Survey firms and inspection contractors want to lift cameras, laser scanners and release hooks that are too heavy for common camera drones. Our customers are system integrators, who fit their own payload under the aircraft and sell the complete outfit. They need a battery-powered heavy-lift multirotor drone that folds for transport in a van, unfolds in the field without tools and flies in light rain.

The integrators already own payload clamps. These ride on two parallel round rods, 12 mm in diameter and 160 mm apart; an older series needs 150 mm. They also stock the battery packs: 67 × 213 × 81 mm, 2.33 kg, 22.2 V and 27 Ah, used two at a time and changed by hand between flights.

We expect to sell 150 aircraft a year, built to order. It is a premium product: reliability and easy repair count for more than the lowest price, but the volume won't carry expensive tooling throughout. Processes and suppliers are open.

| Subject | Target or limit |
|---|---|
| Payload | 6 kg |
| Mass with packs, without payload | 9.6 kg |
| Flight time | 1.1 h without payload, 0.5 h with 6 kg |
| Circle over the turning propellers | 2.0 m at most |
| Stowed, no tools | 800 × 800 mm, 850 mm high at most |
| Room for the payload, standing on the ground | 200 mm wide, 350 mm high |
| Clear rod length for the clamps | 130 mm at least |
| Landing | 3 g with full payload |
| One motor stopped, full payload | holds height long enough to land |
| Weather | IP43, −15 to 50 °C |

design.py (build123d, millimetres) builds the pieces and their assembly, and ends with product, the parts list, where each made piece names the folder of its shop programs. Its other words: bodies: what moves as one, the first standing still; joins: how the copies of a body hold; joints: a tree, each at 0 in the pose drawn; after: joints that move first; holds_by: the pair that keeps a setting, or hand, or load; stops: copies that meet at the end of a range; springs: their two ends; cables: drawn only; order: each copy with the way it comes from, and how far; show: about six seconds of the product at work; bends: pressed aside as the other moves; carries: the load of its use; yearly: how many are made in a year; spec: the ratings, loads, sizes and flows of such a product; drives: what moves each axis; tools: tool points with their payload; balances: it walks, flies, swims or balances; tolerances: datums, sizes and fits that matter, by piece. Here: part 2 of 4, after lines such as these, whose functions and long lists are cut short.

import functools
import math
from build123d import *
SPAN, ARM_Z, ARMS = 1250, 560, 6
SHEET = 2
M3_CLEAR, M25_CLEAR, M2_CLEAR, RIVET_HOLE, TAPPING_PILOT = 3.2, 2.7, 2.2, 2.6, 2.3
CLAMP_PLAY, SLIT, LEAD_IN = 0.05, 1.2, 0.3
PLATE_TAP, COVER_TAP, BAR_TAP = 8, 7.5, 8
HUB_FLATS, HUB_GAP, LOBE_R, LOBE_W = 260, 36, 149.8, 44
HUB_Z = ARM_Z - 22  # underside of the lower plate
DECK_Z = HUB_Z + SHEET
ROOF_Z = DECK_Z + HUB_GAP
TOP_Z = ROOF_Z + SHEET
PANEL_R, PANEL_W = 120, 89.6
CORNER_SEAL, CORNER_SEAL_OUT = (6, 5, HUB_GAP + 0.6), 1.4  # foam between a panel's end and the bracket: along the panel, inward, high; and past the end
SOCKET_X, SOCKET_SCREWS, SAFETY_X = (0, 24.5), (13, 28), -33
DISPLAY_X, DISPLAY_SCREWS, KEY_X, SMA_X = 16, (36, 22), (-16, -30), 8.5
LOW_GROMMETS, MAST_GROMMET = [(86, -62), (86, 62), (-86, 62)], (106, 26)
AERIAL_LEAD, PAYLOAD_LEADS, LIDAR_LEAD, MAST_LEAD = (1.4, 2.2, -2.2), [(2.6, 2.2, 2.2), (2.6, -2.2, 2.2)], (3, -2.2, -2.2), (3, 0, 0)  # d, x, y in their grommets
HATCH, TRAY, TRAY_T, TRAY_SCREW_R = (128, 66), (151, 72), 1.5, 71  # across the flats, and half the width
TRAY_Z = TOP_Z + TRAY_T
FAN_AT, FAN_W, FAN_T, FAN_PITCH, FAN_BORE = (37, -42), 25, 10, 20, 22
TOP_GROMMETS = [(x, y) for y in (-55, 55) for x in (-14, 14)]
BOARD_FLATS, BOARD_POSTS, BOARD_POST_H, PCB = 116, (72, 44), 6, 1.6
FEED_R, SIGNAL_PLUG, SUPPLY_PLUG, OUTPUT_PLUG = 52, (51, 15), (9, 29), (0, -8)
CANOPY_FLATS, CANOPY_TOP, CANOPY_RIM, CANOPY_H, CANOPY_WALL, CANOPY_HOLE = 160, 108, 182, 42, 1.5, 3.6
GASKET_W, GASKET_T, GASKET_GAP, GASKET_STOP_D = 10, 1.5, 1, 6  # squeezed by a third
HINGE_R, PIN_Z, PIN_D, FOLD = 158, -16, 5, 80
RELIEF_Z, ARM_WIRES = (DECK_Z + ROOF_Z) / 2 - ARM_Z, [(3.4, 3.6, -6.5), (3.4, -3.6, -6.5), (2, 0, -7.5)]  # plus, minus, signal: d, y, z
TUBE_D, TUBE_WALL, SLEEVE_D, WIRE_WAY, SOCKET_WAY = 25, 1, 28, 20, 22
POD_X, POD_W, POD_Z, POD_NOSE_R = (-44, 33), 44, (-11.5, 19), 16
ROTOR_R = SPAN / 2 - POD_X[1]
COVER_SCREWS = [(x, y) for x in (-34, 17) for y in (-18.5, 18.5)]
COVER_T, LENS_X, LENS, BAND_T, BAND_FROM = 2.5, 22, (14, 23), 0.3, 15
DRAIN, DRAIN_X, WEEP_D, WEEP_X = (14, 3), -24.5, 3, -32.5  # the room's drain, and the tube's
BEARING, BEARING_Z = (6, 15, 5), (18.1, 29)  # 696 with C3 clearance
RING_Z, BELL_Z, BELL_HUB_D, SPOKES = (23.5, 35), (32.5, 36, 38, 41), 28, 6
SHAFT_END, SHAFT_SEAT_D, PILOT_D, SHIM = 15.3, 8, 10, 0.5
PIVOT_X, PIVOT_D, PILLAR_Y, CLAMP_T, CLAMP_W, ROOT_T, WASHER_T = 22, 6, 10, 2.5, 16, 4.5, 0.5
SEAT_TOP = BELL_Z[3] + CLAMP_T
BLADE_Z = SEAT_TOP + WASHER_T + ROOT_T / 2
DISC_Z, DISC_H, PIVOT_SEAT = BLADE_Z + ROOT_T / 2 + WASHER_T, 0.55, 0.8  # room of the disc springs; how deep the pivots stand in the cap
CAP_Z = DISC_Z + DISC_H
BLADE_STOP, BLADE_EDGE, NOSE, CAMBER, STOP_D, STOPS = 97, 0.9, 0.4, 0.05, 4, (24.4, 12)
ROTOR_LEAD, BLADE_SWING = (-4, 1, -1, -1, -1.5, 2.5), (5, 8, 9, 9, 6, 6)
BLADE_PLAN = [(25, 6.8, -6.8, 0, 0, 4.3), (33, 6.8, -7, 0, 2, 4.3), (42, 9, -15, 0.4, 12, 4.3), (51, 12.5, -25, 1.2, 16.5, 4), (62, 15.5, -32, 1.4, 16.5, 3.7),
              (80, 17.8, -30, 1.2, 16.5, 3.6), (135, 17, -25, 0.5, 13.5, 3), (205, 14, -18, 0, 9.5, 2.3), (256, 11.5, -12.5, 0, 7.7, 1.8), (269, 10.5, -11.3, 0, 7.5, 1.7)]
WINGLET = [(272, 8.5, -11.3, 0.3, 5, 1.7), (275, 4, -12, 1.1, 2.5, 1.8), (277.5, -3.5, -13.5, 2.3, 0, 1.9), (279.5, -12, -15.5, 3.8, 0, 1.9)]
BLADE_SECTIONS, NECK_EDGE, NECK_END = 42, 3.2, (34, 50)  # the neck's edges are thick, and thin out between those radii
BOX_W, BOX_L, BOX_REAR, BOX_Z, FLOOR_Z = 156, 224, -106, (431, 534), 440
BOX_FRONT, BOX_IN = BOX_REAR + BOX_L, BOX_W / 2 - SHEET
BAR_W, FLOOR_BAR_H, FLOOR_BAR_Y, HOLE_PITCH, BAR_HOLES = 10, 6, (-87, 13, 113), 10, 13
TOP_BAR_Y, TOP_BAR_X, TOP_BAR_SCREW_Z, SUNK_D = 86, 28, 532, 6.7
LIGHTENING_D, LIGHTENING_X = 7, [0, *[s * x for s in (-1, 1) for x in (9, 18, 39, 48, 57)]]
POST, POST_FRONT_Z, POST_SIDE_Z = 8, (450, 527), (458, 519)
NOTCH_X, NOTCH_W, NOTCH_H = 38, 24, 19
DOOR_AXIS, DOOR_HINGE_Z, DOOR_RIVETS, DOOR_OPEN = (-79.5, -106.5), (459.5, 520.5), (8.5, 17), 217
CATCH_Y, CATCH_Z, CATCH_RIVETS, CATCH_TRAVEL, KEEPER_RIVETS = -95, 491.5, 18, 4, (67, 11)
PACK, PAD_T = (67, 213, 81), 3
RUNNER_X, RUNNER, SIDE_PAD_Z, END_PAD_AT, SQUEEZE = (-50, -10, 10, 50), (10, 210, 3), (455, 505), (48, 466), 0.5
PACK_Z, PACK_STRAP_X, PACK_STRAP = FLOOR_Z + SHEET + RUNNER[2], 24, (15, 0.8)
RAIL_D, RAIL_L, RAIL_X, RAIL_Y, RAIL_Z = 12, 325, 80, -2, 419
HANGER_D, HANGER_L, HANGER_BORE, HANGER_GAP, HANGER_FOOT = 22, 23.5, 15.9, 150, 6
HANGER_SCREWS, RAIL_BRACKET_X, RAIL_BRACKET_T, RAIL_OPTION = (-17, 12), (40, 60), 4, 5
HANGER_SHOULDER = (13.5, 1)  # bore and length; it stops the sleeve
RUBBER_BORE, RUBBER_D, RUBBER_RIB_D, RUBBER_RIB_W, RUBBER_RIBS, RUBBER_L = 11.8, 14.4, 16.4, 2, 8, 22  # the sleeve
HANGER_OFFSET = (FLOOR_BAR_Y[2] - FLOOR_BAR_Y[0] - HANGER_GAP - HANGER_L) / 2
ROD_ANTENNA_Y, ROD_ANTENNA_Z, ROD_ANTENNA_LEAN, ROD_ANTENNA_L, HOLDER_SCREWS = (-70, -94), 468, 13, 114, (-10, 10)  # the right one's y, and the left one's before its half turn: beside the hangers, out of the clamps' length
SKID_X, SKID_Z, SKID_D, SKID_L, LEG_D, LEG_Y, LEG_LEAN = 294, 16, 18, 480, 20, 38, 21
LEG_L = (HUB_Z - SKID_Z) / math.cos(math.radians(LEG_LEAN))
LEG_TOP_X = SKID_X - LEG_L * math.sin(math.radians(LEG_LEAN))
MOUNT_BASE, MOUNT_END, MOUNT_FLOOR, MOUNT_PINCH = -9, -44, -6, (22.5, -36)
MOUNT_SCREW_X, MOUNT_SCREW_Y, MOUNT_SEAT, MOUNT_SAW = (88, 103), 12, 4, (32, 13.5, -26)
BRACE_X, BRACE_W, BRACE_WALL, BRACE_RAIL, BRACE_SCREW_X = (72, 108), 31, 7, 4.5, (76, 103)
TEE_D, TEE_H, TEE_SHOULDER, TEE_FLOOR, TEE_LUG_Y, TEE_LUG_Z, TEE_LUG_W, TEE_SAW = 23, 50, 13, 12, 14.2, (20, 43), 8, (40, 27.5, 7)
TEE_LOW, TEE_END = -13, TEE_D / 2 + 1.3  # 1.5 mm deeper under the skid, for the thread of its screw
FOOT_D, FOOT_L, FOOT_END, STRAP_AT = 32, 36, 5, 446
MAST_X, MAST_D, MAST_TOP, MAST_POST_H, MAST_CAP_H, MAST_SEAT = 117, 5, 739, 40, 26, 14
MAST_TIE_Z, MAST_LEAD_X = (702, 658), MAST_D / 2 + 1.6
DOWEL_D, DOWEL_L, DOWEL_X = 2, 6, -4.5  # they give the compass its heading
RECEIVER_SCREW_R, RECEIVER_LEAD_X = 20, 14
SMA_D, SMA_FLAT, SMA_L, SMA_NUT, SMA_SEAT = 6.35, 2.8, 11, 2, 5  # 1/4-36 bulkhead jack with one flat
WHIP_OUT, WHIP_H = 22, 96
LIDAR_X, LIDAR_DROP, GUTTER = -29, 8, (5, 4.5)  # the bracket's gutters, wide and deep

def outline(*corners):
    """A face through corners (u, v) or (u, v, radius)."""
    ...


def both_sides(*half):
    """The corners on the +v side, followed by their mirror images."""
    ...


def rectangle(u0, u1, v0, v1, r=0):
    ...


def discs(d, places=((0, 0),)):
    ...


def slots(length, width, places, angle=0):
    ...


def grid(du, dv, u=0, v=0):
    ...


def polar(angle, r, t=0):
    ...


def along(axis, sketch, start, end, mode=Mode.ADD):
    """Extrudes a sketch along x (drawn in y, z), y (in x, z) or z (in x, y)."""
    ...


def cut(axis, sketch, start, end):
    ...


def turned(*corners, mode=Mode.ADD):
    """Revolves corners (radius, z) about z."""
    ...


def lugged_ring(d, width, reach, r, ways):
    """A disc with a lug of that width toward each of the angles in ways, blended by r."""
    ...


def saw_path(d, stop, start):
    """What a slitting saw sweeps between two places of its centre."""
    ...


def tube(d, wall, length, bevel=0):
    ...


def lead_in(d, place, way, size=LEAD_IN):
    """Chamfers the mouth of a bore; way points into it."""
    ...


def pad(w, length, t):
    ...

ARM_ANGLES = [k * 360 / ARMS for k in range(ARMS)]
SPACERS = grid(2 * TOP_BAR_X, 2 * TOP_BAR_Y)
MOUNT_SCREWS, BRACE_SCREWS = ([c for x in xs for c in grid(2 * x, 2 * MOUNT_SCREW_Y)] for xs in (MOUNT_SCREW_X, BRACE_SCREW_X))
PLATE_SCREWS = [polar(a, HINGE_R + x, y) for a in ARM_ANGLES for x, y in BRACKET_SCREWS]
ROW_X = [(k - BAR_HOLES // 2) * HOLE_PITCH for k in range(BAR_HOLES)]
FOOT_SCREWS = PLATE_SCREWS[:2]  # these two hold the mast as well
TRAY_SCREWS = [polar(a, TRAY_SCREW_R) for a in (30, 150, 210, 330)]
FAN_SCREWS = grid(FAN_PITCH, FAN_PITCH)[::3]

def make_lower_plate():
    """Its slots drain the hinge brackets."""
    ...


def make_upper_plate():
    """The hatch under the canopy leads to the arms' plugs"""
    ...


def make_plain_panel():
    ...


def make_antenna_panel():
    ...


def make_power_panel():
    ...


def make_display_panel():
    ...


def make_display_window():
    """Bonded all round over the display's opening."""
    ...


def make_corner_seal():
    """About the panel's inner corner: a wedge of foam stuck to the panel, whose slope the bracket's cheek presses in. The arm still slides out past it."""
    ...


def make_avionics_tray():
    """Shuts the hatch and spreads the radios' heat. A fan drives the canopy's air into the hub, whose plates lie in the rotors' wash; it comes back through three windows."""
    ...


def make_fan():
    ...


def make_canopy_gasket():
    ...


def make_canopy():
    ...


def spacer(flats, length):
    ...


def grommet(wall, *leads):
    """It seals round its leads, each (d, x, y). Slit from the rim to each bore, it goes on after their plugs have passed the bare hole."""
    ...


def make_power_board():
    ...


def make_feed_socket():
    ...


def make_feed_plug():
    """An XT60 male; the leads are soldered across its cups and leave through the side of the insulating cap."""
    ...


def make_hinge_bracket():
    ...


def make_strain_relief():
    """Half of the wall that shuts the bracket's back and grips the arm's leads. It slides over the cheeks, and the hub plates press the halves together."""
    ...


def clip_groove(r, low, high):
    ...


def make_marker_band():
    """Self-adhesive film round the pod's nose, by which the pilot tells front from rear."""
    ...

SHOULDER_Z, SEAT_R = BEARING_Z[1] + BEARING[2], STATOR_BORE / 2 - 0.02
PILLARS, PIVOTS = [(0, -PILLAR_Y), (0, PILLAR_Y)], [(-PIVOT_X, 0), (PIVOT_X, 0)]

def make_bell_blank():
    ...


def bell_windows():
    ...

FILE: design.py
def make_rotor_bell():
    blank = make_bell_blank()
    with BuildPart() as p:
        add(blank)
        cut("z", bell_windows(), BELL_Z[1], BELL_Z[3])
        cut("z", discs(3, PILLARS), BELL_Z[1], BELL_Z[3])
    return p.part


CLIP_TOP = BEARING_Z[0] - SHIM - 0.05
SHAFT_R, PRESS_R, PILOT_R = BEARING[0] / 2, SHAFT_SEAT_D / 2 + 0.015, PILOT_D / 2 - 0.02
SHAFT_STEPS = [(SHAFT_R - 0.4, SHAFT_END), (SHAFT_R, SHAFT_END + 0.4), (SHAFT_R, SHOULDER_Z), (PRESS_R - 0.3, SHOULDER_Z), (PRESS_R, SHOULDER_Z + 0.3),
               (PRESS_R, BELL_Z[3]), (PILOT_R, BELL_Z[3])]
SHAFT_HEAD, SHAFT_GROOVE = [(PILOT_R, SEAT_TOP - 0.4), (PILOT_R - 0.4, SEAT_TOP)], (2.5, CLIP_TOP - 0.75, CLIP_TOP)  # DIN 6799 - 5


def make_motor_shaft():
    with BuildPart() as p:
        turned((0, SHAFT_END), *SHAFT_STEPS, *SHAFT_HEAD, (0, SEAT_TOP))
        clip_groove(*SHAFT_GROOVE)
    return p.part


def clamp_outline(waist):
    end, w = PIVOT_X + CLAMP_W / 2, CLAMP_W / 2
    return outline(*both_sides((end, w, w - 0.1), (13, w, 8), (waist, PILLAR_Y + 4.5, 5), (-waist, PILLAR_Y + 4.5, 5), (-13, w, 8), (-end, w, w - 0.1)))


def make_blade_seat():
    with BuildPart() as p:
        along("z", clamp_outline(5), BELL_Z[3], SEAT_TOP)
        along("z", discs(7.6, PILLARS), SEAT_TOP, CAP_Z)
        along("z", discs(PIVOT_D - 0.06, PIVOTS), SEAT_TOP, CAP_Z + PIVOT_SEAT)  # seated in the cap, so that its screws are tight and both plates share the pull
        along("z", discs(STOP_D, grid(*STOPS)), SEAT_TOP, BLADE_Z + 1)  # stops for the folded blades
        cut("z", discs(PILOT_D), BELL_Z[3], CAP_Z)
        cut("z", discs(M3_CLEAR, PILLARS), BELL_Z[3], CAP_Z)
        cut("z", discs(3, PIVOTS), BELL_Z[3], CAP_Z + PIVOT_SEAT)
    return p.part


def make_blade_cap():
    with BuildPart() as p:
        along("z", clamp_outline(5), 0, CLAMP_T)
        cut("z", discs(M3_CLEAR, PILLARS + PIVOTS), 0, CLAMP_T)
        cut("z", slots(24, 7, [(0, 0)]), 0, CLAMP_T)
        cut("z", discs(PIVOT_D, PIVOTS), 0, PIVOT_SEAT)
        for x, y in PIVOTS:
            lead_in(PIVOT_D, (x, y, 0), (0, 0, 1), 0.2)
    return p.part


def make_disc_spring():
    """Pressed from 0.8 to its room: about 130 N, nearly the same 0.1 either way, so that a blade turns with 0.08 N m."""
    with BuildPart() as p:
        turned((6.25, 0), (6.25, 0.35), (3.1, DISC_H), (3.1, DISC_H - 0.35))
    return p.part


def faired(rows, count):
    """Rows at even steps of the radius, with the corners of the given ones rounded off."""
    def mix(a, b, t):
        return tuple(u + t * (v - u) for u, v in zip(a, b))

    for _ in range(4):
        rows = [rows[0], *[mix(a, b, t) for a, b in zip(rows, rows[1:]) for t in (0.25, 0.75)], rows[-1]]
    radii = [rows[0][0] + (rows[-1][0] - rows[0][0]) * k / (count - 1) for k in range(count - 1)]
    return [*[mix(a, b, (r - a[0]) / (b[0] - a[0])) for r in radii for a, b in zip(rows, rows[1:]) if a[0] <= r < b[0]], rows[-1]]


BLADE_ROWS, WINGLET_ROWS = faired(BLADE_PLAN, BLADE_SECTIONS), [BLADE_PLAN[-1], *WINGLET]


def blade_edge(row):
    """How thick a row is at its edges."""
    r, (near, far) = row[0], NECK_END
    neck = (1 + math.cos(math.pi * min(max((r - near) / (far - near), 0), 1))) / 2
    return BLADE_EDGE + neck * (NECK_EDGE - BLADE_EDGE) + max(0, r - WINGLET[0][0]) / 12


def blade_line(row, side):
    """Points from the nose to the trailing edge on the upper (1), middle (0) or lower (-1) face of a row."""
    r, lead, trail, rise, pitch, thick = row
    edge, points = blade_edge(row), []
    chord = lead - NOSE * edge - trail
    camber = CAMBER * chord * math.tanh((r - BLADE_PLAN[0][0]) / 20)
    for s in (0, 0.04, 0.12, 0.3, 0.5, 0.75, 1):
        y = trail + (1 - s) * chord
        body = edge + (thick - edge) * 2.6 * math.sqrt(s) * (1 - s)
        points.append(Vector(r - PIVOT_X, y, rise + y * math.tan(math.radians(pitch)) + camber * (4 * s * (1 - s) - 0.6) + side * body / 2))
    return points


def blade_section(row):
    upper, lower = blade_line(row, 1), blade_line(row, -1)
    steps, nose = [0, 0.06, 0.14, 0.31, 0.51, 0.75, 1], blade_line(row, 0)[0] + Vector(0, NOSE * blade_edge(row), 0)
    return Face(Wire([Edge.make_spline(upper, parameters=steps), Edge.make_line(upper[-1], lower[-1]),
                      Edge.make_spline(lower, parameters=steps), Edge.make_spline([lower[0], nose, upper[0]])]))


@functools.cache
def make_anticlockwise_blade():
    with BuildPart() as p:
        loft([blade_section(row) for row in BLADE_ROWS])
        loft([blade_section(row) for row in WINGLET_ROWS], ruled=True)
        along("z", discs(CLAMP_W - 1), -ROOT_T / 2, ROOT_T / 2)
        cut("z", discs(PIVOT_D + 0.1), -ROOT_T, ROOT_T)
    return p.part


def make_clockwise_blade():
    blade = make_anticlockwise_blade()
    with BuildPart() as p:
        add(blade)
        mirror(about=Plane.XZ, mode=Mode.REPLACE)
    return p.part


# ---------------------------------------------------------------- battery box, door and rails
def side_wall(rear, rivets, antenna_y):
    """Drawn in the box's y and height, over the floor's level."""
    low, high, ear = BOX_Z[0] - FLOOR_Z, BOX_Z[1] - FLOOR_Z, HUB_Z - FLOOR_Z - 0.2
    ears = [c for y in (TOP_BAR_Y, -TOP_BAR_Y) for c in ((y + 6.5, high, 1.1), (y + 6.5, ear, 2), (y - 6.5, ear, 2), (y - 6.5, high, 1.1))]
    screws = [*[(y, -FLOOR_BAR_H / 2) for y in FLOOR_BAR_Y], *[(y, TOP_BAR_SCREW_Z - FLOOR_Z) for y in (-TOP_BAR_Y, TOP_BAR_Y)],
              *[(BOX_FRONT - SHEET - POST / 2, z - FLOOR_Z) for z in POST_SIDE_Z], *[(antenna_y + d, ROD_ANTENNA_Z - FLOOR_Z) for d in HOLDER_SCREWS]]
    with BuildPart() as p:
        along("z", outline((rear, low, 2), (BOX_FRONT, low, 2), (BOX_FRONT, high), *ears, (rear, high)), 0, SHEET)
        cut("z", discs(M3_CLEAR, screws), 0, SHEET)
        for d, y, z in rivets:
            cut("z", discs(d, [(y, z - FLOOR_Z)]), 0, SHEET)
    return p.part


HINGE_RIVET_Z = [z + s * DOOR_RIVETS[1] / 2 for z in DOOR_HINGE_Z for s in (-1, 1)]
CATCH_RIVET_Z = [CATCH_Z + s * CATCH_RIVETS / 2 for s in (-1, 1)]
KEEPER_RIVET_Z = [CATCH_Z + s * KEEPER_RIVETS[1] / 2 for s in (-1, 1)]
FRONT_SCREWS = [(s * (BOX_IN - POST / 2), z) for s in (1, -1) for z in POST_FRONT_Z]


def make_left_wall():
    return side_wall(BOX_REAR + 2, [(RIVET_HOLE, DOOR_AXIS[1] + DOOR_RIVETS[0], z) for z in HINGE_RIVET_Z], -ROD_ANTENNA_Y[1])


def make_right_wall():
    return side_wall(BOX_REAR, [(4.8, CATCH_Y, CATCH_Z), *[(RIVET_HOLE, CATCH_Y, z) for z in CATCH_RIVET_Z]], ROD_ANTENNA_Y[0])


def make_front_wall():
    with BuildPart() as p:
        along("z", rectangle(0.1 - BOX_IN, BOX_IN - 0.1, 0, BOX_Z[1] - POST_Z, 1), 0, SHEET)
        cut("z", discs(M3_CLEAR, [(x, z - POST_Z) for x, z in FRONT_SCREWS]), 0, SHEET)
    return p.part


def make_box_floor():
    with BuildPart() as p:
        along("z", rectangle(0.1 - BOX_IN, BOX_IN - 0.1, BOX_REAR + 0.2, BOX_FRONT, 1), 0, SHEET)
        cut("z", discs(M3_CLEAR, [(x, y) for x in ROW_X for y in FLOOR_BAR_Y]), 0, SHEET)
    return p.part


def make_door():
    high = BOX_Z[1] - FLOOR_Z
    notches = [c for x in (NOTCH_X, -NOTCH_X) for c in ((x + NOTCH_W / 2, high, 1), (x + NOTCH_W / 2, high - NOTCH_H, 11),
                                                        (x - NOTCH_W / 2, high - NOTCH_H, 11), (x - NOTCH_W / 2, high, 1))]
    rivets = [*[(DOOR_AXIS[0] + DOOR_RIVETS[0], z) for z in HINGE_RIVET_Z], *[(KEEPER_RIVETS[0], z) for z in KEEPER_RIVET_Z]]
    with BuildPart() as p:
        along("z", outline((1 - BOX_W / 2, 0, 1), (BOX_W / 2, 0, 1), (BOX_W / 2, high, 1), *notches, (1 - BOX_W / 2, high, 1)), 0, SHEET)
        cut("z", discs(RIVET_HOLE, [(x, z - FLOOR_Z) for x, z in rivets]), 0, SHEET)
    return p.part


def bar(height, holes, end_z):
    with BuildPart() as p:
        along("x", rectangle(-BAR_W / 2, BAR_W / 2, 0, height), -BOX_IN, BOX_IN)
        cut("z", discs(M3_CLEAR, [(x, 0) for x in holes]), 0, height)
        for side in (-1, 1):
            cut("x", discs(3, [(0, end_z)]), side * BOX_IN, side * (BOX_IN - BAR_TAP))
    return p.part


FLOOR_BAR, TOP_BAR = (FLOOR_BAR_H, ROW_X, FLOOR_BAR_H / 2), (BAR_W, (-TOP_BAR_X, TOP_BAR_X), TOP_BAR_SCREW_Z - HUB_Z + BAR_W)


def make_floor_bar():
    return bar(*FLOOR_BAR)


def make_top_bar():
    plain = bar(*TOP_BAR)
    with BuildPart() as p:
        add(plain)
        cut("z", discs(LIGHTENING_D, [(x, 0) for x in LIGHTENING_X]), 0, BAR_W)
        with Locations(*[(x, 0) for x in TOP_BAR[1]]):  # sunk heads, clear of the packs
            Cone(SUNK_D / 2, 0, SUNK_D / 2, align=(Align.CENTER, Align.CENTER, Align.MIN), mode=Mode.SUBTRACT)
    return p.part


POST_Z = FLOOR_Z + SHEET


def make_corner_post():
    with BuildPart() as p:
        along("z", rectangle(-POST / 2, POST / 2, -POST / 2, POST / 2), 0, BOX_Z[1] - POST_Z)
        cut("y", discs(3, [(0, z - POST_Z) for z in POST_FRONT_Z]), -POST / 2, POST / 2)
        cut("x", discs(3, [(0, z - POST_Z) for z in POST_SIDE_Z]), -POST / 2, POST / 2)
    return p.part


def hinge_leaf(fixed):
    """Half of the door's butt hinge, about its pin."""
    reach, knuckles = DOOR_RIVETS[0] + 3, [(-4, 4)] if fixed else [(-12.5, -4.2), (4.2, 12.5)]
    with BuildPart() as p:
        along("z", rectangle(0.5, 1.5, 0, reach) if fixed else rectangle(0, reach, 0.5, 1.5), -12.5, 12.5)
        for z0, z1 in [(-12.5, -4), (4, 12.5)] if fixed else [(-4.2, 4.2)]:
            cut("z", discs(4.6), z0, z1)
        for z0, z1 in knuckles:
            along("z", discs(3.6), z0, z1)
        along("z", discs(1.6 if fixed else 1.7), -12.5, 12.5, Mode.ADD if fixed else Mode.SUBTRACT)
        cut("x" if fixed else "y", discs(RIVET_HOLE, [(DOOR_RIVETS[0], s * DOOR_RIVETS[1] / 2) for s in (-1, 1)]), 0, 2)
    return p.part


KEEPER_X, KEEPER_T, KEEPER_W, KEEPER_EYE, KEEPER_REACH = BOX_IN - 3, 1.5, 10, 5, CATCH_Y - BOX_REAR
KEEPER_FOOT = (KEEPER_RIVETS[0] - 5, KEEPER_X - 2, -10.5, 10.5)
KEEPER_KNEE, KEEPER_LEAD = KEEPER_REACH + 7, (30, 7)  # the ramp that pushes the plunger back: angle, length


def make_keeper():
    """About the door's inner face, at the catch's height."""
    x, t, toe, (angle, length) = KEEPER_X, KEEPER_T, KEEPER_FOOT[0], KEEPER_LEAD
    knee, tip = Vector(x + t, KEEPER_KNEE), Vector(x + t, KEEPER_KNEE) + Vector(*polar(90 + angle, length))
    ramp = [(knee.X, knee.Y, 2 * t), (tip.X, tip.Y), tuple(tip + Vector(*polar(180 + angle, t)))[:2], (x, knee.Y - t * math.tan(math.radians(angle / 2)), t)]
    with BuildPart() as p:
        along("z", outline((toe, 0), (x + t, 0, 2 * t), *ramp, (x, t, t), (toe, t)), -KEEPER_W / 2, KEEPER_W / 2)
        along("y", rectangle(*KEEPER_FOOT), 0, t)
        cut("y", discs(RIVET_HOLE, [(KEEPER_RIVETS[0], z - CATCH_Z) for z in KEEPER_RIVET_Z]), 0, t)
        cut("x", discs(KEEPER_EYE, [(KEEPER_REACH, 0)]), x, x + t)
    return p.part


def make_catch_body():
    with BuildPart() as p:
        along("z", slots(CATCH_RIVETS + 8, 10, [(0, 0)]), 0, 1)
        along("z", discs(9), 1, 7)
        cut("z", discs(4.1), 0, 7)
        cut("z", discs(7), 0.8, 1.6 + CATCH_TRAVEL)
        cut("z", discs(RIVET_HOLE, [(s * CATCH_RIVETS / 2, 0) for s in (-1, 1)]), 0, 1)
    return p.part


def make_catch_plunger():
    with BuildPart() as p:
        turned((0, -5.5), (1.5, -5.5), (2, -5), (2, 0.8), (3.4, 0.8), (3.4, 1.6), (2, 1.6), (2, 7), (3.5, 7), (3.5, 9), (7, 9, 1), (7, 12, 1.5), (0, 12))
    return p.part


def make_battery():
    w, length, h = PACK
    with BuildPart() as p:
        along("y", rectangle(-w / 2, w / 2, 0, h, 4), -length / 2, length / 2)
        chamfer(p.faces().filter_by(Axis.Y).edges(), 1.5)
    return p.part


def make_pack_strap():
    """Webbing, sewn round a pack; the slack of its loop lies between the pack and the door."""
    (w, t), half, h = PACK_STRAP, PACK[1] / 2, PACK[2]
    with BuildPart() as p:
        along("x", rectangle(-half - t, half + t, -t, h + t, 1.5), -w / 2, w / 2)
        along("x", rectangle(-half - 4.2, -half, 8, h - 8, 2), -w / 2, w / 2)
        cut("x", rectangle(-half - 4.2 + t, -half - t, 8 + t, h - 8 - t, 1.2), -w / 2, w / 2)
        cut("x", rectangle(-half, half, 0, h), -w / 2, w / 2)
    return p.part


def make_runner():
    w, length, t = RUNNER
    with BuildPart() as p:
        along("x", outline((0, 0), (length, 0), (length, t), (3 * t, t), (0, 0.4)), -w / 2, w / 2)
    return p.part


def make_top_pad():
    """A bumper, 1 mm over the packs."""
    return pad(130, BAR_W, HUB_Z - BAR_W - PACK_Z - PACK[2] - 1)


def make_end_pad():
    return pad(28, 25, (BOX_L - SHEET - PACK[1]) / 2 + SQUEEZE)


def make_side_pad():
    """A strip with a ramp at each end; its long edge is stuck to the wall."""
    high = BOX_IN - PACK[0] + SQUEEZE
    with BuildPart() as p:
        along("z", outline((-45, 0), (45, 0), (45, 3), (25, high), (-25, high), (-45, 3)), 0, 10)
    return p.part


HANGER_HOLES = [(HANGER_SCREWS[0], s * HANGER_SCREWS[1] / 2) for s in (-1, 1)]
RAIL_BRACKET_HOLES = [*[(x, 0) for x in RAIL_BRACKET_X], *[(RAIL_X + x - d, HANGER_OFFSET + y) for x, y in HANGER_HOLES for d in (0, RAIL_OPTION)]]


def make_rail_bracket():
    """The rails are fitted 160 apart; the inner pair of holes sets them to 150."""
    x0, x1, y1 = RAIL_BRACKET_X[0] - 5, BOX_IN - 1, HANGER_OFFSET + HANGER_L / 2
    with BuildPart() as p:
        along("z", outline((x0, -5, 2), (x1, -5, 2), (x1, y1, 2), (53, y1, 2), (53, 16, 4.2), (x0, 16, 2)), -RAIL_BRACKET_T / 2, RAIL_BRACKET_T / 2)
        cut("z", discs(3, RAIL_BRACKET_HOLES), -RAIL_BRACKET_T, RAIL_BRACKET_T)
    return p.part


def make_rail_hanger():
    r, toe = HANGER_D / 2, HANGER_SCREWS[0] - 4
    with BuildPart() as p:
        with BuildSketch(Plane.XZ) as s:
            Circle(r)
            Polygon((0, r), (toe, r), (toe, r - HANGER_FOOT), (0, r - HANGER_FOOT), align=None)
            fillet(s.vertices().sort_by_distance((-r, r - HANGER_FOOT, 0))[0], 3.1)
            Circle(HANGER_SHOULDER[0] / 2, mode=Mode.SUBTRACT)
        extrude(amount=HANGER_L / 2, both=True)
        cut("y", discs(HANGER_BORE), HANGER_SHOULDER[1] - HANGER_L / 2, HANGER_L / 2)
        lead_in(HANGER_BORE, (0, HANGER_L / 2, 0), (0, -1, 0), 0.6)
        cut("z", discs(M3_CLEAR, HANGER_HOLES), 0, r)
    return p.part


def make_rail_sleeve():
    """Squeezed by 15% under its ribs round the 12 mm rail; it fills 79% of its seat. The rail enters at z = 0."""
    with BuildPart() as p:
        with BuildSketch():
            with PolarLocations(0, RUBBER_RIBS):
                Rectangle(RUBBER_RIB_D, RUBBER_RIB_W, align=(Align.MIN, Align.CENTER))
            Circle(RUBBER_D / 2)
            Circle(RUBBER_BORE / 2, mode=Mode.SUBTRACT)
        extrude(amount=RUBBER_L)
        turned((0, 0), (RUBBER_RIB_D / 2, 0), (RUBBER_RIB_D / 2, RUBBER_L - 1.5), (RUBBER_D / 2 + 0.3, RUBBER_L), (0, RUBBER_L), mode=Mode.INTERSECT)
        lead_in(RUBBER_BORE, (0, 0, 0), (0, 0, 1), 0.6)
    return p.part


# ---------------------------------------------------------------- legs
LEG_SEATS = [(0, -LEG_Y), (0, LEG_Y)]


def mount_point(x, y, drop=0):
    """Where a place under the hub plate lies in the leg mount's own, leaning coordinates."""
    u, w = polar(-LEG_LEAN, x - LEG_TOP_X, -drop)
    return Vector(u, y, w)

def make_leg_mount():
    d, y, w = MOUNT_SAW
    slope, up = math.tan(math.radians(LEG_LEAN)), mount_point(LEG_TOP_X, 0, -1)
    with BuildPart() as p:
        along("z", rectangle(-13.5, 14, -LEG_Y - 13.5, LEG_Y + 13.5, 12), MOUNT_BASE, 6)
        cut("y", outline((-15, 15 * slope), (15, -15 * slope), (15, 7), (-15, 7)), -60, 60)
        for side in (-1, 1):
            along("z", lugged_ring(LEG_D + 4, 8, LEG_Y - MOUNT_PINCH[0] + 3.5, 4.2, [-90 * side]).moved(Pos(0, side * LEG_Y)), MOUNT_END, MOUNT_BASE)
        cut("z", discs(LEG_D + CLAMP_PLAY, LEG_SEATS), MOUNT_END, MOUNT_FLOOR)
        chamfer([e for e in p.edges().group_by(Axis.Z)[0] if e.is_closed], 0.4)
        for side in (-1, 1):
            pinch = [(side * MOUNT_PINCH[0], MOUNT_PINCH[1])]
            cut("x", saw_path(d, (side * y, w), (side * y, w - d)), -SLIT / 2, SLIT / 2)
            cut("x", discs(6, pinch), 4, 14)
            cut("x", discs(M3_CLEAR, pinch), 0, 14)
            cut("x", discs(3, pinch), -14, 0)
            for hole, drop in ((M3_CLEAR, 0), (6, MOUNT_SEAT)):
                with Locations(*[Plane(mount_point(x, side * MOUNT_SCREW_Y, drop), z_dir=-up) for x in MOUNT_SCREW_X]):
                    Cylinder(hole / 2, 14, align=(Align.CENTER, Align.CENTER, Align.MIN), mode=Mode.SUBTRACT)
    return p.part


def make_leg_brace():
    """Stands between the hub plates over a leg mount, and turns the leg's moment into shear in both. The arm's leads run through it."""
    (x0, x1), half = BRACE_X, BRACE_W / 2
    with BuildPart() as p:
        along("x", rectangle(-half, half, 0, HUB_GAP), x0, x1)
        cut("x", rectangle(BRACE_WALL - half, half - BRACE_WALL, BRACE_RAIL, HUB_GAP - BRACE_RAIL, 4.2), x0, x1)
        cut("y", rectangle(x0 + 8, x1 - 9, PLATE_TAP + 1.5, HUB_GAP - BRACE_RAIL - 2, 4.2), -half, half)
        cut("z", discs(3, [c for c in MOUNT_SCREWS if c[0] > 0]), 0, PLATE_TAP)
        cut("z", discs(3, [c for c in BRACE_SCREWS if c[0] > 0]), HUB_GAP, HUB_GAP - PLATE_TAP)
    return p.part


TEE_SCREWS = [(s * TEE_LUG_Y, z) for s in (-1, 1) for z in TEE_LUG_Z]


def tee_front():
    """The tee seen square to its slit, with two lugs a side."""
    edge = TEE_END
    lugs = [c for z in TEE_LUG_Z for c in ((z - 5.5, edge, 3.2), (z - 2.5, TEE_LUG_Y + 3, 2.5), (z + 2.5, TEE_LUG_Y + 3, 2.5), (z + 5.5, edge, 3.2))]
    return outline(*[(c[1], c[0], *c[2:]) for c in both_sides((-TEE_D, edge), *lugs, (TEE_H + 3, edge))])


def make_skid_tee():
    r, (d, y, z) = TEE_D / 2, TEE_SAW
    with BuildPart() as p:
        along("y", outline((-r, TEE_SHOULDER), (-r, TEE_LOW, r - 0.6), (r, TEE_LOW, r - 0.6), (r, TEE_SHOULDER)), -18, 18)
        along("z", rectangle(-r - 1, r + 1, -TEE_END, TEE_END, 7), TEE_LOW, TEE_SHOULDER, Mode.INTERSECT)
        along("z", lugged_ring(TEE_D - 0.2, TEE_LUG_W, TEE_LUG_Y + 3.5, 4.2, [90, -90]), TEE_SHOULDER, TEE_H)
        along("x", tee_front(), -TEE_D, TEE_D, Mode.INTERSECT)
        cut("z", discs(LEG_D + CLAMP_PLAY), TEE_FLOOR, TEE_H)
        chamfer([e for e in p.edges().group_by(Axis.Z)[-1] if e.is_closed], 0.4)
        cut("y", discs(SKID_D + CLAMP_PLAY), -18, 18)
        lead_in(SKID_D + CLAMP_PLAY, (0, TEE_END, 0), (0, -1, 0), 0.5)
        cut("z", discs(M3_CLEAR), 0, TEE_FLOOR)  # a screw under the leg keys the bonded skid; it bears on the tee's floor and puts no load on the tube
        cut("z", discs(3), TEE_LOW, 0)
        for side in (-1, 1):
            cut("x", saw_path(d, (side * y, z), (side * y, TEE_H + d)), -SLIT / 2, SLIT / 2)
        cut("x", discs(5, TEE_SCREWS), TEE_LUG_W / 2, TEE_D)
        cut("x", discs(M25_CLEAR, TEE_SCREWS), 0, TEE_D)
        cut("x", discs(2.5, TEE_SCREWS), -TEE_D, 0)
    return p.part


def make_skid():
    plain = tube(SKID_D, TUBE_WALL, SKID_L, 0.5)
    with BuildPart() as p:
        add(plain.moved(Plane((0, -SKID_L / 2, 0), z_dir=(0, 1, 0)).location))
        cut("z", discs(M3_CLEAR, LEG_SEATS), -SKID_D, SKID_D)
    return p.part


def make_foot():
    """About the skid's end; the tube lies toward -z."""
    r, bore, mouth = FOOT_D / 2, SKID_D / 2 - 0.4, FOOT_END - FOOT_L
    ribs = [c for z in (-12, -18, -24) for c in ((r, z + 1, 0.5), (r - 2, z + 0.6), (r - 2, z - 0.6), (r, z - 1, 0.5))]
    with BuildPart() as p:
        turned((3.5, 0), (3.5, FOOT_END), (r, FOOT_END, 6), *ribs, (r, mouth, 4), (bore + 0.8, mouth), (bore, mouth + 1.5), (bore, 0))
    return p.part


# ---------------------------------------------------------------- mast, antennas, sensors and bought electronics
POST_SIDE = [(4.5, MAST_POST_H), (6.5, 25), (6.5, 20.5), (7, 20), (7, 0)]
CAP_SIDE = [(4.2, -MAST_CAP_H), (4.2, -12), (9, -2), (9, 0)]
MAST_BORE, MAST_TAP = MAST_D + 0.1, 8.5


def mast_fitting(side):
    """The mast is glued into the slim end; a screw and a dowel go into the wide one."""
    end = side[0][1]
    with BuildPart() as p:
        turned((0, end), *side, (0, 0))
        cut("z", discs(MAST_BORE), end, end - math.copysign(MAST_SEAT, end))
        cut("z", discs(3), 0, math.copysign(MAST_TAP, end))
        cut("z", discs(DOWEL_D, [(DOWEL_X, 0)]), 0, math.copysign(DOWEL_L - 1, end))
    return p.part


def make_mast_post():
    return mast_fitting(POST_SIDE)


def make_mast_cap():
    return mast_fitting(CAP_SIDE)


def make_mast_foot():
    """Lies on the upper plate under two of its screws, so that the mast can be laid down on its lead for transport."""
    x, y = FOOT_SCREWS[1][0] - MAST_X, FOOT_SCREWS[1][1]
    with BuildPart() as p:
        along("z", outline(*both_sides((x + 5, y + 4.5, 4), (x - 4, y + 4.5, 4), (-8.5, 4, 8))), 0, SHEET)
        cut("z", discs(M3_CLEAR, [(0, 0), (x, y), (x, -y)]), 0, SHEET)
        cut("z", discs(DOWEL_D + 0.05, [(DOWEL_X, 0)]), 0, SHEET)
    return p.part


def make_dowel():
    with BuildPart() as p:
        along("z", discs(DOWEL_D), 0, DOWEL_L)
        chamfer(p.edges().filter_by(GeomType.CIRCLE), 0.2)
    return p.part


RECEIVER_SCREWS = [polar(a, RECEIVER_SCREW_R) for a in (120, 240)]
MAST_FOOT = TOP_Z + SHEET + MAST_POST_H - MAST_SEAT
MAST_L = MAST_TOP - MAST_CAP_H + MAST_SEAT - MAST_FOOT


def make_mast():
    with BuildPart() as p:
        along("z", discs(MAST_D), 0, MAST_L)
    return p.part


def make_antenna_plate():
    with BuildPart() as p:
        along("z", discs(62), 0, SHEET)
        cut("z", discs(M3_CLEAR), 0, SHEET)
        cut("z", discs(DOWEL_D + 0.05, [(DOWEL_X, 0)]), 0, SHEET)
        cut("z", discs(M25_CLEAR, RECEIVER_SCREWS), 0, SHEET)
        cut("z", discs(6, [(RECEIVER_LEAD_X, 0)]), 0, SHEET)
    return p.part


def make_autopilot_pad():
    return pad(40, 80, PAD_T)


def make_satellite_receiver():
    with BuildPart() as p:
        turned((0, 2), (4, 2), (4, 0), (25, 0), (25, 3), (31.5, 3, 1), (31.5, 14, 3), (22, 18, 12), (0, 18))
        cut("z", discs(2.5, RECEIVER_SCREWS), 0, 5)
    return p.part


ROD_TOP, ROD_D, ROD_NECK_D, ROD_NECK = Vector(7, 0, 11), 8, 6.8, (5, 18)  # the neck
ROD_WAY = Vector(math.sin(math.radians(ROD_ANTENNA_LEAN)), 0, -math.cos(math.radians(ROD_ANTENNA_LEAN)))


def make_antenna_holder():
    """A clip round the antenna's neck, about its two screws on the box's wall."""
    seat, r = Plane(ROD_TOP, x_dir=(0, 1, 0), z_dir=ROD_WAY), ROD_NECK_D / 2
    with BuildPart() as p:
        along("y", outline((0, -10), (15, -10, 2), (10.6, 9, 2), (0, 9)), -5.3, 5.3)
        along("x", rectangle(-13.7, 13.7, -5, 5, 3), 0, 8)
        for side in (-1, 1):  # the jaws stand free of the bosses
            cut("z", rectangle(2.5, 9, side * 5.3, side * 6.3), -6, 6)
        with BuildSketch(seat):
            Circle(r)
            Polygon((r - 0.4, 0), (r - 0.4, 2.2), (r + 0.6, 5), (-r - 0.6, 5), (0.4 - r, 2.2), (0.4 - r, 0), align=None)
        extrude(amount=30, mode=Mode.SUBTRACT)
        for start, length in ((ROD_NECK[0] + 0.3, -10), (ROD_NECK[1] - 0.3, 10)):
            with BuildSketch(seat.offset(start)):
                SlotCenterPoint((0, 3), (0, 0), ROD_D + 0.6)
            extrude(amount=length, mode=Mode.SUBTRACT)
        cut("x", discs(TAPPING_PILOT, [(y, 0) for y in HOLDER_SCREWS]), 0, 8)
    return p.part


def make_rod_antenna():
    with BuildPart() as p:
        r, neck, (top, low) = ROD_D / 2, ROD_NECK_D / 2, ROD_NECK
        turned((0, 0), (r, 0), (r, top), (neck, top), (neck, low), (r, low), (r, 34), (neck, 35), (neck, 38), (r, 39), (r + 0.2, ROD_ANTENNA_L, 1.5), (0, ROD_ANTENNA_L))
    return p.part


def make_sma_jack():
    with BuildPart() as p:
        with BuildSketch(Plane.XY.offset(-2)):
            RegularPolygon(4, 6, major_radius=False)
        extrude(amount=2)
        along("z", discs(SMA_D), 0, SMA_L)
        cut("z", rectangle(-SMA_D, SMA_D, SMA_FLAT, SMA_D), 0, SMA_L)
        along("z", discs(4), -9, -2)
    return p.part


def make_sma_nut():
    """With its captive toothed washer."""
    with BuildPart() as p:
        along("z", discs(10), 0, 0.4)
        with BuildSketch():
            RegularPolygon(4, 6, major_radius=False)
        extrude(amount=SMA_NUT)
        cut("z", discs(SMA_D), 0, SMA_NUT)
    return p.part


SMA_CAP = [(0, SMA_SEAT), (SMA_D / 2, SMA_SEAT), (SMA_D / 2, 0), (4.5, 0), (4.5, 7)]  # it seats on the jack's end, clear of the nut


def make_stub_antenna():
    with BuildPart() as p:
        turned(*SMA_CAP, (3.8, 8), (3.5, 28, 2), (0, 28))
    return p.part


def make_whip_antenna():
    with BuildPart() as p:
        turned(*SMA_CAP, (3, 8), (3, WHIP_OUT), (0, WHIP_OUT))
        with Locations(Location((0, 0, WHIP_OUT), (-90, 0, 0))):
            Cylinder(3.4, 24, align=(Align.CENTER, Align.CENTER, Align.MIN))
            Cone(2.8, 2.3, WHIP_H, align=(Align.CENTER, Align.CENTER, Align.MIN))
        with Locations(Location((0, -2, WHIP_OUT), (-90, 0, 0))):
            Cylinder(3.4, 4)
    return p.part


LIDAR_SCREWS = [(LIDAR_X + 13.5, y) for y in (-8, 8)]


def make_rangefinder_bracket():
    """Under the pod's cover, on its two inner screws. Gutters lead the water of both drains out at its sides and back."""
    w, deep = GUTTER
    with BuildPart() as p:
        along("z", rectangle(-41, LIDAR_X + 18, -25, 25, 4), -LIDAR_DROP, 0)
        cut("z", rectangle(DRAIN_X - w / 2, DRAIN_X + w / 2, -POD_W, POD_W), -deep, 0)
        cut("z", rectangle(POD_X[0], DRAIN_X, -w / 2, w / 2), -deep, 0)
        cut("z", discs(5.4, COVER_SCREWS[:2]), -LIDAR_DROP, -2)
        cut("z", discs(M25_CLEAR + 0.2, COVER_SCREWS[:2]), -LIDAR_DROP, 0)
        cut("z", discs(TAPPING_PILOT, LIDAR_SCREWS), -LIDAR_DROP, 0)
    return p.part


def make_rangefinder():
    with BuildPart() as p:
        along("z", rectangle(LIDAR_X - 10, LIDAR_X + 10, -24, 24, 4), -11, 0)
        along("z", rectangle(LIDAR_X, LIDAR_X + 17.5, -12, 12, 3), -2, 0)
        along("z", discs(19.5, [(LIDAR_X, -13.5), (LIDAR_X, 13.5)]), -37, -11)
        along("z", rectangle(LIDAR_X - 1.5, LIDAR_X + 1.5, -6, 6), -33, -11)
        cut("z", discs(16, [(LIDAR_X, -13.5), (LIDAR_X, 13.5)]), -37, -34)
        cut("z", discs(M3_CLEAR, LIDAR_SCREWS), -2, 0)
    return p.part


PORTS = {"telemetry radio": (-14, -24), "display": (0, -24), "control radio": (14, -24), "safety switch": (-14, -32), "key 1": (0, -32), "key 2": (14, -32),
         "supply 1": (10, 27), "supply 2": (-10, 27), "fan": (10, 34), "remote ID": (-10, 34), "satellite receiver": (10, 41), "rangefinder": (-10, 41)}


def make_autopilot():
    with BuildPart() as p:
        along("z", rectangle(-22, 22, -47, 47, 4), 0, 16)
        along("z", rectangle(-19, 19, -19, 19, 3), 16, 32)
        cut("z", rectangle(-19, 19, -47, -38), 6, 16)  # the row of servo pins
        for x, y in PORTS.values():
            cut("z", rectangle(x - 6, x + 6, y - 2, y + 2), 12, 16)  # JST GH sockets
    return p.part


def radio(w, length, h):
    with BuildPart() as p:
        along("z", rectangle(-w / 2, w / 2, -length / 2, length / 2, 2), 0, h)
        chamfer(p.edges().group_by(Axis.Z)[-1], 1)
        cut("z", rectangle(-5, 5, 3 - length / 2, 7 - length / 2), h - 4, h)  # JST GH socket
        along("y", discs(5, [(0, h / 2)]), length / 2, length / 2 + 4)
    return p.part


def make_display():
    with BuildPart() as p:
        along("z", rectangle(-21, 21, -14, 14, 2), -6, 0)
        along("z", rectangle(-15, 15, -8, 8, 1.5), 0, SHEET - 0.3)
        cut("z", discs(2, grid(*DISPLAY_SCREWS)), -6, 0)
    return p.part


def make_power_socket():
    with BuildPart() as p:
        along("z", rectangle(-10, 10, -17, 17, 3), -4.5, 0)
        along("z", rectangle(-5.5, 5.5, -11.2, 11.2, 2), -10, 5)
        cut("z", rectangle(-4.5, 4.5, -10.2, 10.2, 1.5), -5, 5)
        along("z", discs(5, [(0, -5.5), (0, 5.5)]), -15, -10)
        cut("z", discs(2.5, grid(*SOCKET_SCREWS)), -4.5, 0)
    return p.part


def plug(w, h, nose, grip):
    x, y = w / 2 - 0.98, h / 2 - 0.98  # tight in its socket
    with BuildPart() as p:
        along("z", rectangle(-w / 2, w / 2, -h / 2, h / 2, 2), 0, grip)
        along("z", rectangle(-x, x, -y, y, 1.5), -nose, 0)
        for z in (0.3, 0.5, 0.7):
            for side in (-1, 1):
                cut("y", rectangle(side * (w / 2 - 0.4), side * w, z * grip - 0.4, z * grip + 0.4), -h / 4, h / 4)
    return p.part


def make_strobe():
    with BuildPart() as p:
        along("z", rectangle(-20, 20, -13, 13, 5), 0, 11)
        fillet(p.edges().group_by(Axis.Z)[-1], 2.5)
        cut("z", discs(5, [(0, 0), *grid(22, 12)]), 10.4, 11)
    return p.part


def screw(d, length, button=True):
    """ISO 7380 or ISO 4762, about the face that bears on the work."""
    head, high = {3: (5.7, 1.65), 2.5: (4.7, 1.4)}[d] if button else {3: (5.5, 3), 2.5: (4.5, 2.5), 2: (3.8, 2)}[d]
    crown = [(head / 2, 0.25), (0.4 * head, 0.62 * high), (0.4 * d, high)] if button else [(head / 2, high - 0.25), (head / 2 - 0.25, high)]
    with BuildPart() as p:
        turned((0, -length), (0.38 * d, -length), (d / 2, 0.12 * d - length), (d / 2, 0), (head / 2, 0), *crown, (0, high))
        with BuildSketch(Plane.XY.offset(high)):
            RegularPolygon(d * (0.32 if button else 0.4), 6, major_radius=False)
        extrude(amount=-0.55 * high, mode=Mode.SUBTRACT)
    return p.part


def make_sunk_screw():
    """ISO 10642 M3 x 20, about the top of its head."""
    with BuildPart() as p:
        turned((0, -20), (1.15, -20), (1.5, -19.65), (1.5, 1.5 - SUNK_D / 2), (SUNK_D / 2 - 0.1, -0.1), (0, -0.1))
        with BuildSketch():
            RegularPolygon(1, 6, major_radius=False)
        extrude(amount=-1.2, mode=Mode.SUBTRACT)
    return p.part


def make_tapping_screw():
    with BuildPart() as p:
        turned((0, -9.5), (0.3, -9.5), (1.45, -7.7), (1.45, 0), (2.8, 0), (2.8, 1.3), (1.9, 2.3), (0, 2.3))
    return p.part


def make_lock_nut():
    with BuildPart() as p:
        with BuildSketch():
            RegularPolygon(5.5 / 2, 6, major_radius=False)
        extrude(amount=2.4)
        along("z", discs(5.2), 2.4, 4)
        cut("z", discs(3), 0, 4)
    return p.part


def rivet(grip):
    with BuildPart() as p:
        turned((0, 1.4), (1.3, 1.1), (2.2, 0), (1.25, 0), (1.25, -grip), (2.2, -grip), (1.3, -grip - 1.1), (0, -grip - 1.4))
    return p.part


def e_clip(groove, outside, t):
    with BuildPart() as p:
        along("z", discs(outside), 0, t)
        cut("z", discs(groove), 0, t)
        cut("z", outline(*both_sides((0, 0.42 * groove), (-outside, 0.5 * groove))), 0, t)
    return p.part


def make_push_switch():
    with BuildPart() as p:
        turned((0, -14), (4.75, -14), (4.75, -SHEET), (3.5, -SHEET), (3.5, 3), (2, 3), (2, 8), (0, 8))
        along("z", rectangle(-3, 3, -0.3, 0.3), -19, -14)
    return p.part


def make_switch_nut():
    with BuildPart() as p:
        with BuildSketch():
            RegularPolygon(5, 6, major_radius=False)
            Circle(3.5, mode=Mode.SUBTRACT)
        extrude(amount=1.8)
    return p.part


def make_cable_tie():
    with BuildPart() as p:
        along("z", outline((-13.2, 13.2, 13.1), (13.2, 13.2, 13.1), (13.2, -6.5, 13), (0, -19.5, 2.7), (-13.2, -6.5, 13)), 0, 3)
        along("z", rectangle(-2.2, 2.2, 12.6, 16), -0.5, 3.5)
        cut("z", discs(TUBE_D), -1, 4)
        cut("z", discs(3.2, [(0, -14.1)]), -1, 4)
    return p.part


def make_mast_tie():
    with BuildPart() as p:
        along("z", rectangle(-3.3, MAST_LEAD_X + 2.4, -3.3, 3.3, 3.2), 0, 2.5)
        along("z", rectangle(-6.5, -2.8, -2, 2), -0.5, 3)
        cut("z", discs(MAST_D), -1, 4)
        cut("z", discs(3.1, [(MAST_LEAD_X, 0)]), -1, 4)
    return p.part


def make_leg_strap():
    with BuildPart() as p:
        along("z", discs(LEG_D + 2), 0, 8)
        along("y", outline((-8, 0), (-31, 6.5), (-29, 14), (-8, 8)), 6, 7)
        cut("z", discs(LEG_D), -1, 9)
    return p.part


# ---------------------------------------------------------------- places
UP, DOWN = (0, 0, 1), (0, 0, -1)
RIGHT, LEFT, FORE, AFT = (1, 0, 0), (-1, 0, 0), (0, 1, 0), (0, -1, 0)


def facing(x, y, z, way):
    return Plane((x, y, z), z_dir=way).location


def each(frames, *places):
    return [f * q for f in frames for q in places]


def upright(x, y, z, x_dir, z_dir):
    return Plane((x, y, z), x_dir=x_dir, z_dir=z_dir).location


SPIN = [-1, 1, -1, 1, -1, 1]  # 1: anticlockwise from above
HINGES = [Rot(0, 0, a) * Pos(HINGE_R, 0, ARM_Z) for a in ARM_ANGLES]
PODS = [Rot(0, 0, a) * Pos(ROTOR_R, 0, ARM_Z) for a in ARM_ANGLES]
ROTORS = [pod * Rot(0, 0, 90 + lead) for pod, lead in zip(PODS, ROTOR_LEAD)]
BLADES = [[r * Rot(0, 0, turn) * Pos(PIVOT_X, 0, BLADE_Z) * Rot(0, 0, swing) for turn, swing in ((0, a), (180, -a))] for r, a in zip(ROTORS, BLADE_SWING)]
PANELS = {a: Rot(0, 0, a) * upright(PANEL_R, 0, DECK_Z + HUB_GAP / 2, FORE, RIGHT) for a in range(30, 360, 60)}
CORNER_SEALS = each(PANELS.values(), *[Rot(0, 0, turn) * upright(PANEL_W / 2 + CORNER_SEAL_OUT, 0, 0, RIGHT, AFT) for turn in (0, 180)])
SMA_PORTS = [PANELS[a] * Pos(SMA_X, 0) for a in (30, 150)]
POWER_PORTS = [PANELS[270] * Pos(x, 0) for x in SOCKET_X]
SWITCHES = [PANELS[270] * Pos(SAFETY_X, 0, SHEET), *[PANELS[330] * Pos(x, 0, SHEET) for x in KEY_X]]
SIDES = [Rot(0, 0, 0), Rot(0, 0, 180)]
SKIDS = each(SIDES, Pos(SKID_X, 0, SKID_Z) * Rot(0, -LEG_LEAN, 0))
MOUNTS = each(SKIDS, Pos(0, 0, LEG_L))
TEES = each(SKIDS, *[Pos(*c) for c in LEG_SEATS])
HOLDERS = [side * Pos(BOX_W / 2, y, ROD_ANTENNA_Z) for side, y in zip(SIDES, ROD_ANTENNA_Y)]
CORNERS = [(sx, sy, FLOOR_BAR_Y[1 - sy]) for sx in (1, -1) for sy in (1, -1)]  # side, way to the box's middle, bar
BRACKET_Z = FLOOR_Z - FLOOR_BAR_H - RAIL_BRACKET_T
RAIL_BRACKETS = [upright(0, y, BRACKET_Z + RAIL_BRACKET_T / 2, (sx, 0, 0), (0, 0, sx * sy)) for sx, sy, y in CORNERS]
HANGERS = [upright(sx * RAIL_X, y + sy * HANGER_OFFSET, RAIL_Z, (sx, 0, 0), UP) for sx, sy, y in CORNERS]
DOOR_HINGES = [Pos(*DOOR_AXIS, z) for z in DOOR_HINGE_Z]
CATCH = upright(BOX_W / 2, CATCH_Y, CATCH_Z, UP, RIGHT)
POST_X, POST_Y, PACK_Y = BOX_IN - POST / 2, BOX_FRONT - SHEET - POST / 2, (BOX_REAR + BOX_FRONT - SHEET) / 2
PACK_X = PACK[0] / 2
BOARD_Z = DECK_Z + BOARD_POST_H
FEEDS = [Rot(0, 0, a) * Pos(FEED_R, 0, BOARD_Z + PCB) for a in ARM_ANGLES]
FAN = Pos(*FAN_AT, TRAY_Z)
LIDAR = PODS[2] * Pos(0, 0, POD_Z[0] - COVER_T)
WALL_SCREWS = [*[(y, FLOOR_Z - FLOOR_BAR_H / 2) for y in FLOOR_BAR_Y], *[(y, TOP_BAR_SCREW_Z) for y in (-TOP_BAR_Y, TOP_BAR_Y)], *[(POST_Y, z) for z in POST_SIDE_Z]]
RIVETS = [*[facing(-BOX_W / 2 - 1, DOOR_AXIS[1] + DOOR_RIVETS[0], z, LEFT) for z in HINGE_RIVET_Z],
          *[facing(BOX_W / 2 + 1, CATCH_Y, z, RIGHT) for z in CATCH_RIVET_Z],
          *[facing(DOOR_AXIS[0] + DOOR_RIVETS[0], BOX_REAR - SHEET, z, AFT) for z in HINGE_RIVET_Z]]
RADIO_X, ID_R, TIE_X, PLUG_GRIP = 41, 86, (200, 340), 12
RADIOS, THERMAL_TAPE = [(28, 54, 12), (28, 54, 15)], 0.5
COVER_SCREW_PLACES = [[pod * facing(x, y, POD_Z[0] - COVER_T, DOWN) for x, y in COVER_SCREWS[2 * (k == 2):]] for k, pod in enumerate(PODS)]


def copies(piece, places):
    return [Part(piece.wrapped.Moved(place.wrapped)) for place in places]


if __name__ == "__main__":
    m3 = {n: screw(3, n) for n in (8, 10, 12, 16, 25, 35)}
    m3_cap, m25_cap, m2_cap = screw(3, 10, False), screw(2.5, 8, False), screw(2, 6, False)
    band, tapping = make_marker_band(), make_tapping_screw()
    assembly = Compound(children=[
        Pos(0, 0, HUB_Z) * make_lower_plate(),  # Lower plate-1
        Pos(0, 0, ROOF_Z) * make_upper_plate(),  # Upper plate-1
        *copies(make_plain_panel(), [PANELS[90], PANELS[210]]),  # Plain panel
        *copies(make_antenna_panel(), [PANELS[30], PANELS[150]]),  # Antenna panel
        PANELS[270] * make_power_panel(),  # Power panel-1
        PANELS[330] * make_display_panel(),  # Display panel-1
        PANELS[330] * Pos(DISPLAY_X, 0, SHEET) * make_display_window(),  # Display window-1
        *copies(make_corner_seal(), CORNER_SEALS),  # Corner seal
        Pos(0, 0, TOP_Z) * make_canopy_gasket(),  # Canopy gasket-1
        *copies(tube(GASKET_STOP_D, (GASKET_STOP_D - M3_CLEAR) / 2, GASKET_GAP), [Pos(x, y, TOP_Z) for x, y in SPACERS]),  # Gasket stop
        Pos(0, 0, TOP_Z + GASKET_GAP) * make_canopy(),  # Canopy-1
        *copies(spacer(5.5, HUB_GAP), [Pos(x, y, DECK_Z) for x, y in SPACERS + TRAY_SCREWS]),  # Hub spacer
        *copies(spacer(6, BOARD_POST_H), [Pos(x, y, DECK_Z) for x, y in grid(*BOARD_POSTS)]),  # Board spacer
        Pos(*LOW_GROMMETS[0], HUB_Z) * grommet(SHEET, AERIAL_LEAD),  # Aerial grommet-1
        Pos(*LOW_GROMMETS[1], HUB_Z) * grommet(SHEET, *PAYLOAD_LEADS),  # Payload grommet-1
        Pos(*LOW_GROMMETS[2], HUB_Z) * grommet(SHEET, AERIAL_LEAD, *PAYLOAD_LEADS, LIDAR_LEAD),  # Harness grommet-1
        Pos(*MAST_GROMMET, ROOF_Z) * grommet(SHEET, MAST_LEAD),  # Mast grommet-1
        Pos(0, 0, TOP_Z) * make_avionics_tray(),  # Avionics tray-1
        *copies(grommet(TRAY_T, (8.2, 0, 0)), [Pos(x, y, TOP_Z) for x, y in TOP_GROMMETS]),  # Tray grommet
        *copies(m3[8], [facing(x, y, z, way) for z, way in ((HUB_Z, DOWN), (TRAY_Z, UP)) for x, y in TRAY_SCREWS]),  # Tray screw with nylon patch
        FAN * make_fan(),  # Fan-1
        *copies(screw(2.5, 12), [FAN * Pos(x, y, FAN_T) for x, y in FAN_SCREWS]),  # Fan screw with thread lock
        Pos(0, 0, BOARD_Z) * make_power_board(),  # Power board-1
        *copies(make_feed_socket(), FEEDS),  # Feed socket
        *copies(make_feed_plug(), FEEDS),  # Feed plug
        *copies(m3[16], [facing(x, y, HUB_Z, DOWN) for x, y in grid(*BOARD_POSTS)]),  # Board screw with thread lock
        *copies(make_lock_nut(), [Pos(x, y, BOARD_Z + PCB) for x, y in grid(*BOARD_POSTS)]),  # Board nut
        *copies(m3[8], [*[facing(x, y, HUB_Z, DOWN) for x, y in PLATE_SCREWS], *[Pos(x, y, TOP_Z) for x, y in PLATE_SCREWS[2:] + BRACE_SCREWS]]),  # Plate screw with thread lock
        *copies(m3[10], [Pos(x, y, TOP_Z + SHEET) for x, y in FOOT_SCREWS]),  # Mast foot screw with thread lock
        *copies(m3[10], [Pos(x, y, TOP_Z + GASKET_GAP + CANOPY_WALL) for x, y in SPACERS]),  # Canopy screw with nylon patch
        *copies(make_power_socket(), POWER_PORTS),  # Power socket
        *copies(screw(2.5, 6), each(POWER_PORTS, *[Pos(x, y, SHEET) for x, y in grid(*SOCKET_SCREWS)])),  # Socket screw with thread lock
        *copies(plug(11, 22.4, 9.5, PLUG_GRIP), each(POWER_PORTS, Pos(0, 0, 5))),  # Battery plug
        SWITCHES[0] * make_push_switch(),  # Safety switch-1
        *copies(make_push_switch(), SWITCHES[1:]),  # Display key
        *copies(make_switch_nut(), SWITCHES),  # Switch nut
        PANELS[330] * Pos(DISPLAY_X, 0) * make_display(),  # Status display-1
        *copies(m2_cap, [PANELS[330] * Pos(x, y, SHEET) for x, y in grid(*DISPLAY_SCREWS, DISPLAY_X)]),  # Display screw with nylon patch
        *copies(make_sma_jack(), SMA_PORTS),  # Antenna jack
        *copies(make_sma_nut(), each(SMA_PORTS, Pos(0, 0, SHEET))),  # Jack nut
        SMA_PORTS[0] * Pos(0, 0, SMA_L - SMA_SEAT) * make_stub_antenna(),  # Stub antenna-1
        SMA_PORTS[1] * Pos(0, 0, SMA_L - SMA_SEAT) * make_whip_antenna(),  # Whip antenna-1
        Pos(0, 0, TRAY_Z) * make_autopilot_pad(),  # Autopilot pad-1
        Pos(0, 0, TRAY_Z + PAD_T) * make_autopilot(),  # Autopilot-1
        *copies(pad(26, 50, THERMAL_TAPE), [Pos(s * RADIO_X, 0, TRAY_Z) for s in (-1, 1)]),  # Thermal tape
        Pos(-RADIO_X, 0, TRAY_Z + THERMAL_TAPE) * radio(*RADIOS[0]),  # Telemetry radio-1
        Pos(RADIO_X, 0, TRAY_Z + THERMAL_TAPE) * radio(*RADIOS[1]),  # Control radio-1
        Rot(0, 0, 30) * Pos(ID_R, 0, DECK_Z) * pad(18, 32, 1),  # Radio tape-1
        Rot(0, 0, 30) * Pos(ID_R, 0, DECK_Z + 1) * radio(20, 34, 10),  # Remote ID module-1
        Pos(MAST_X, 0, TOP_Z) * make_mast_foot(),  # Mast foot-1
        Pos(MAST_X, 0, TOP_Z + SHEET) * make_mast_post(),  # Mast post-1
        *copies(make_dowel(), [Pos(MAST_X + DOWEL_X, 0, z) for z in (TOP_Z + 0.2, MAST_TOP + SHEET - 0.2 - DOWEL_L)]),  # Mast dowel
        Pos(MAST_X, 0, MAST_FOOT) * make_mast(),  # Mast-1
        *copies(make_mast_tie(), [Pos(MAST_X, 0, z) for z in MAST_TIE_Z]),  # Mast tie
        Pos(MAST_X, 0, MAST_TOP) * make_mast_cap(),  # Mast cap-1
        Pos(MAST_X, 0, MAST_TOP) * make_antenna_plate(),  # Antenna plate-1
        *copies(m3[8], [facing(MAST_X, 0, TOP_Z, DOWN), Pos(MAST_X, 0, MAST_TOP + SHEET)]),  # Mast screw with thread lock
        Pos(MAST_X, 0, MAST_TOP + SHEET) * make_satellite_receiver(),  # Satellite receiver-1
        *copies(screw(2.5, 6), [facing(MAST_X + x, y, MAST_TOP, DOWN) for x, y in RECEIVER_SCREWS]),  # Receiver screw with nylon patch

        *copies(make_hinge_bracket(), HINGES),  # Hinge bracket
        *copies(make_strain_relief(), each(HINGES, Pos(0, 0, RELIEF_Z), Pos(0, 0, RELIEF_Z) * Rot(180, 0, 0))),  # Strain relief
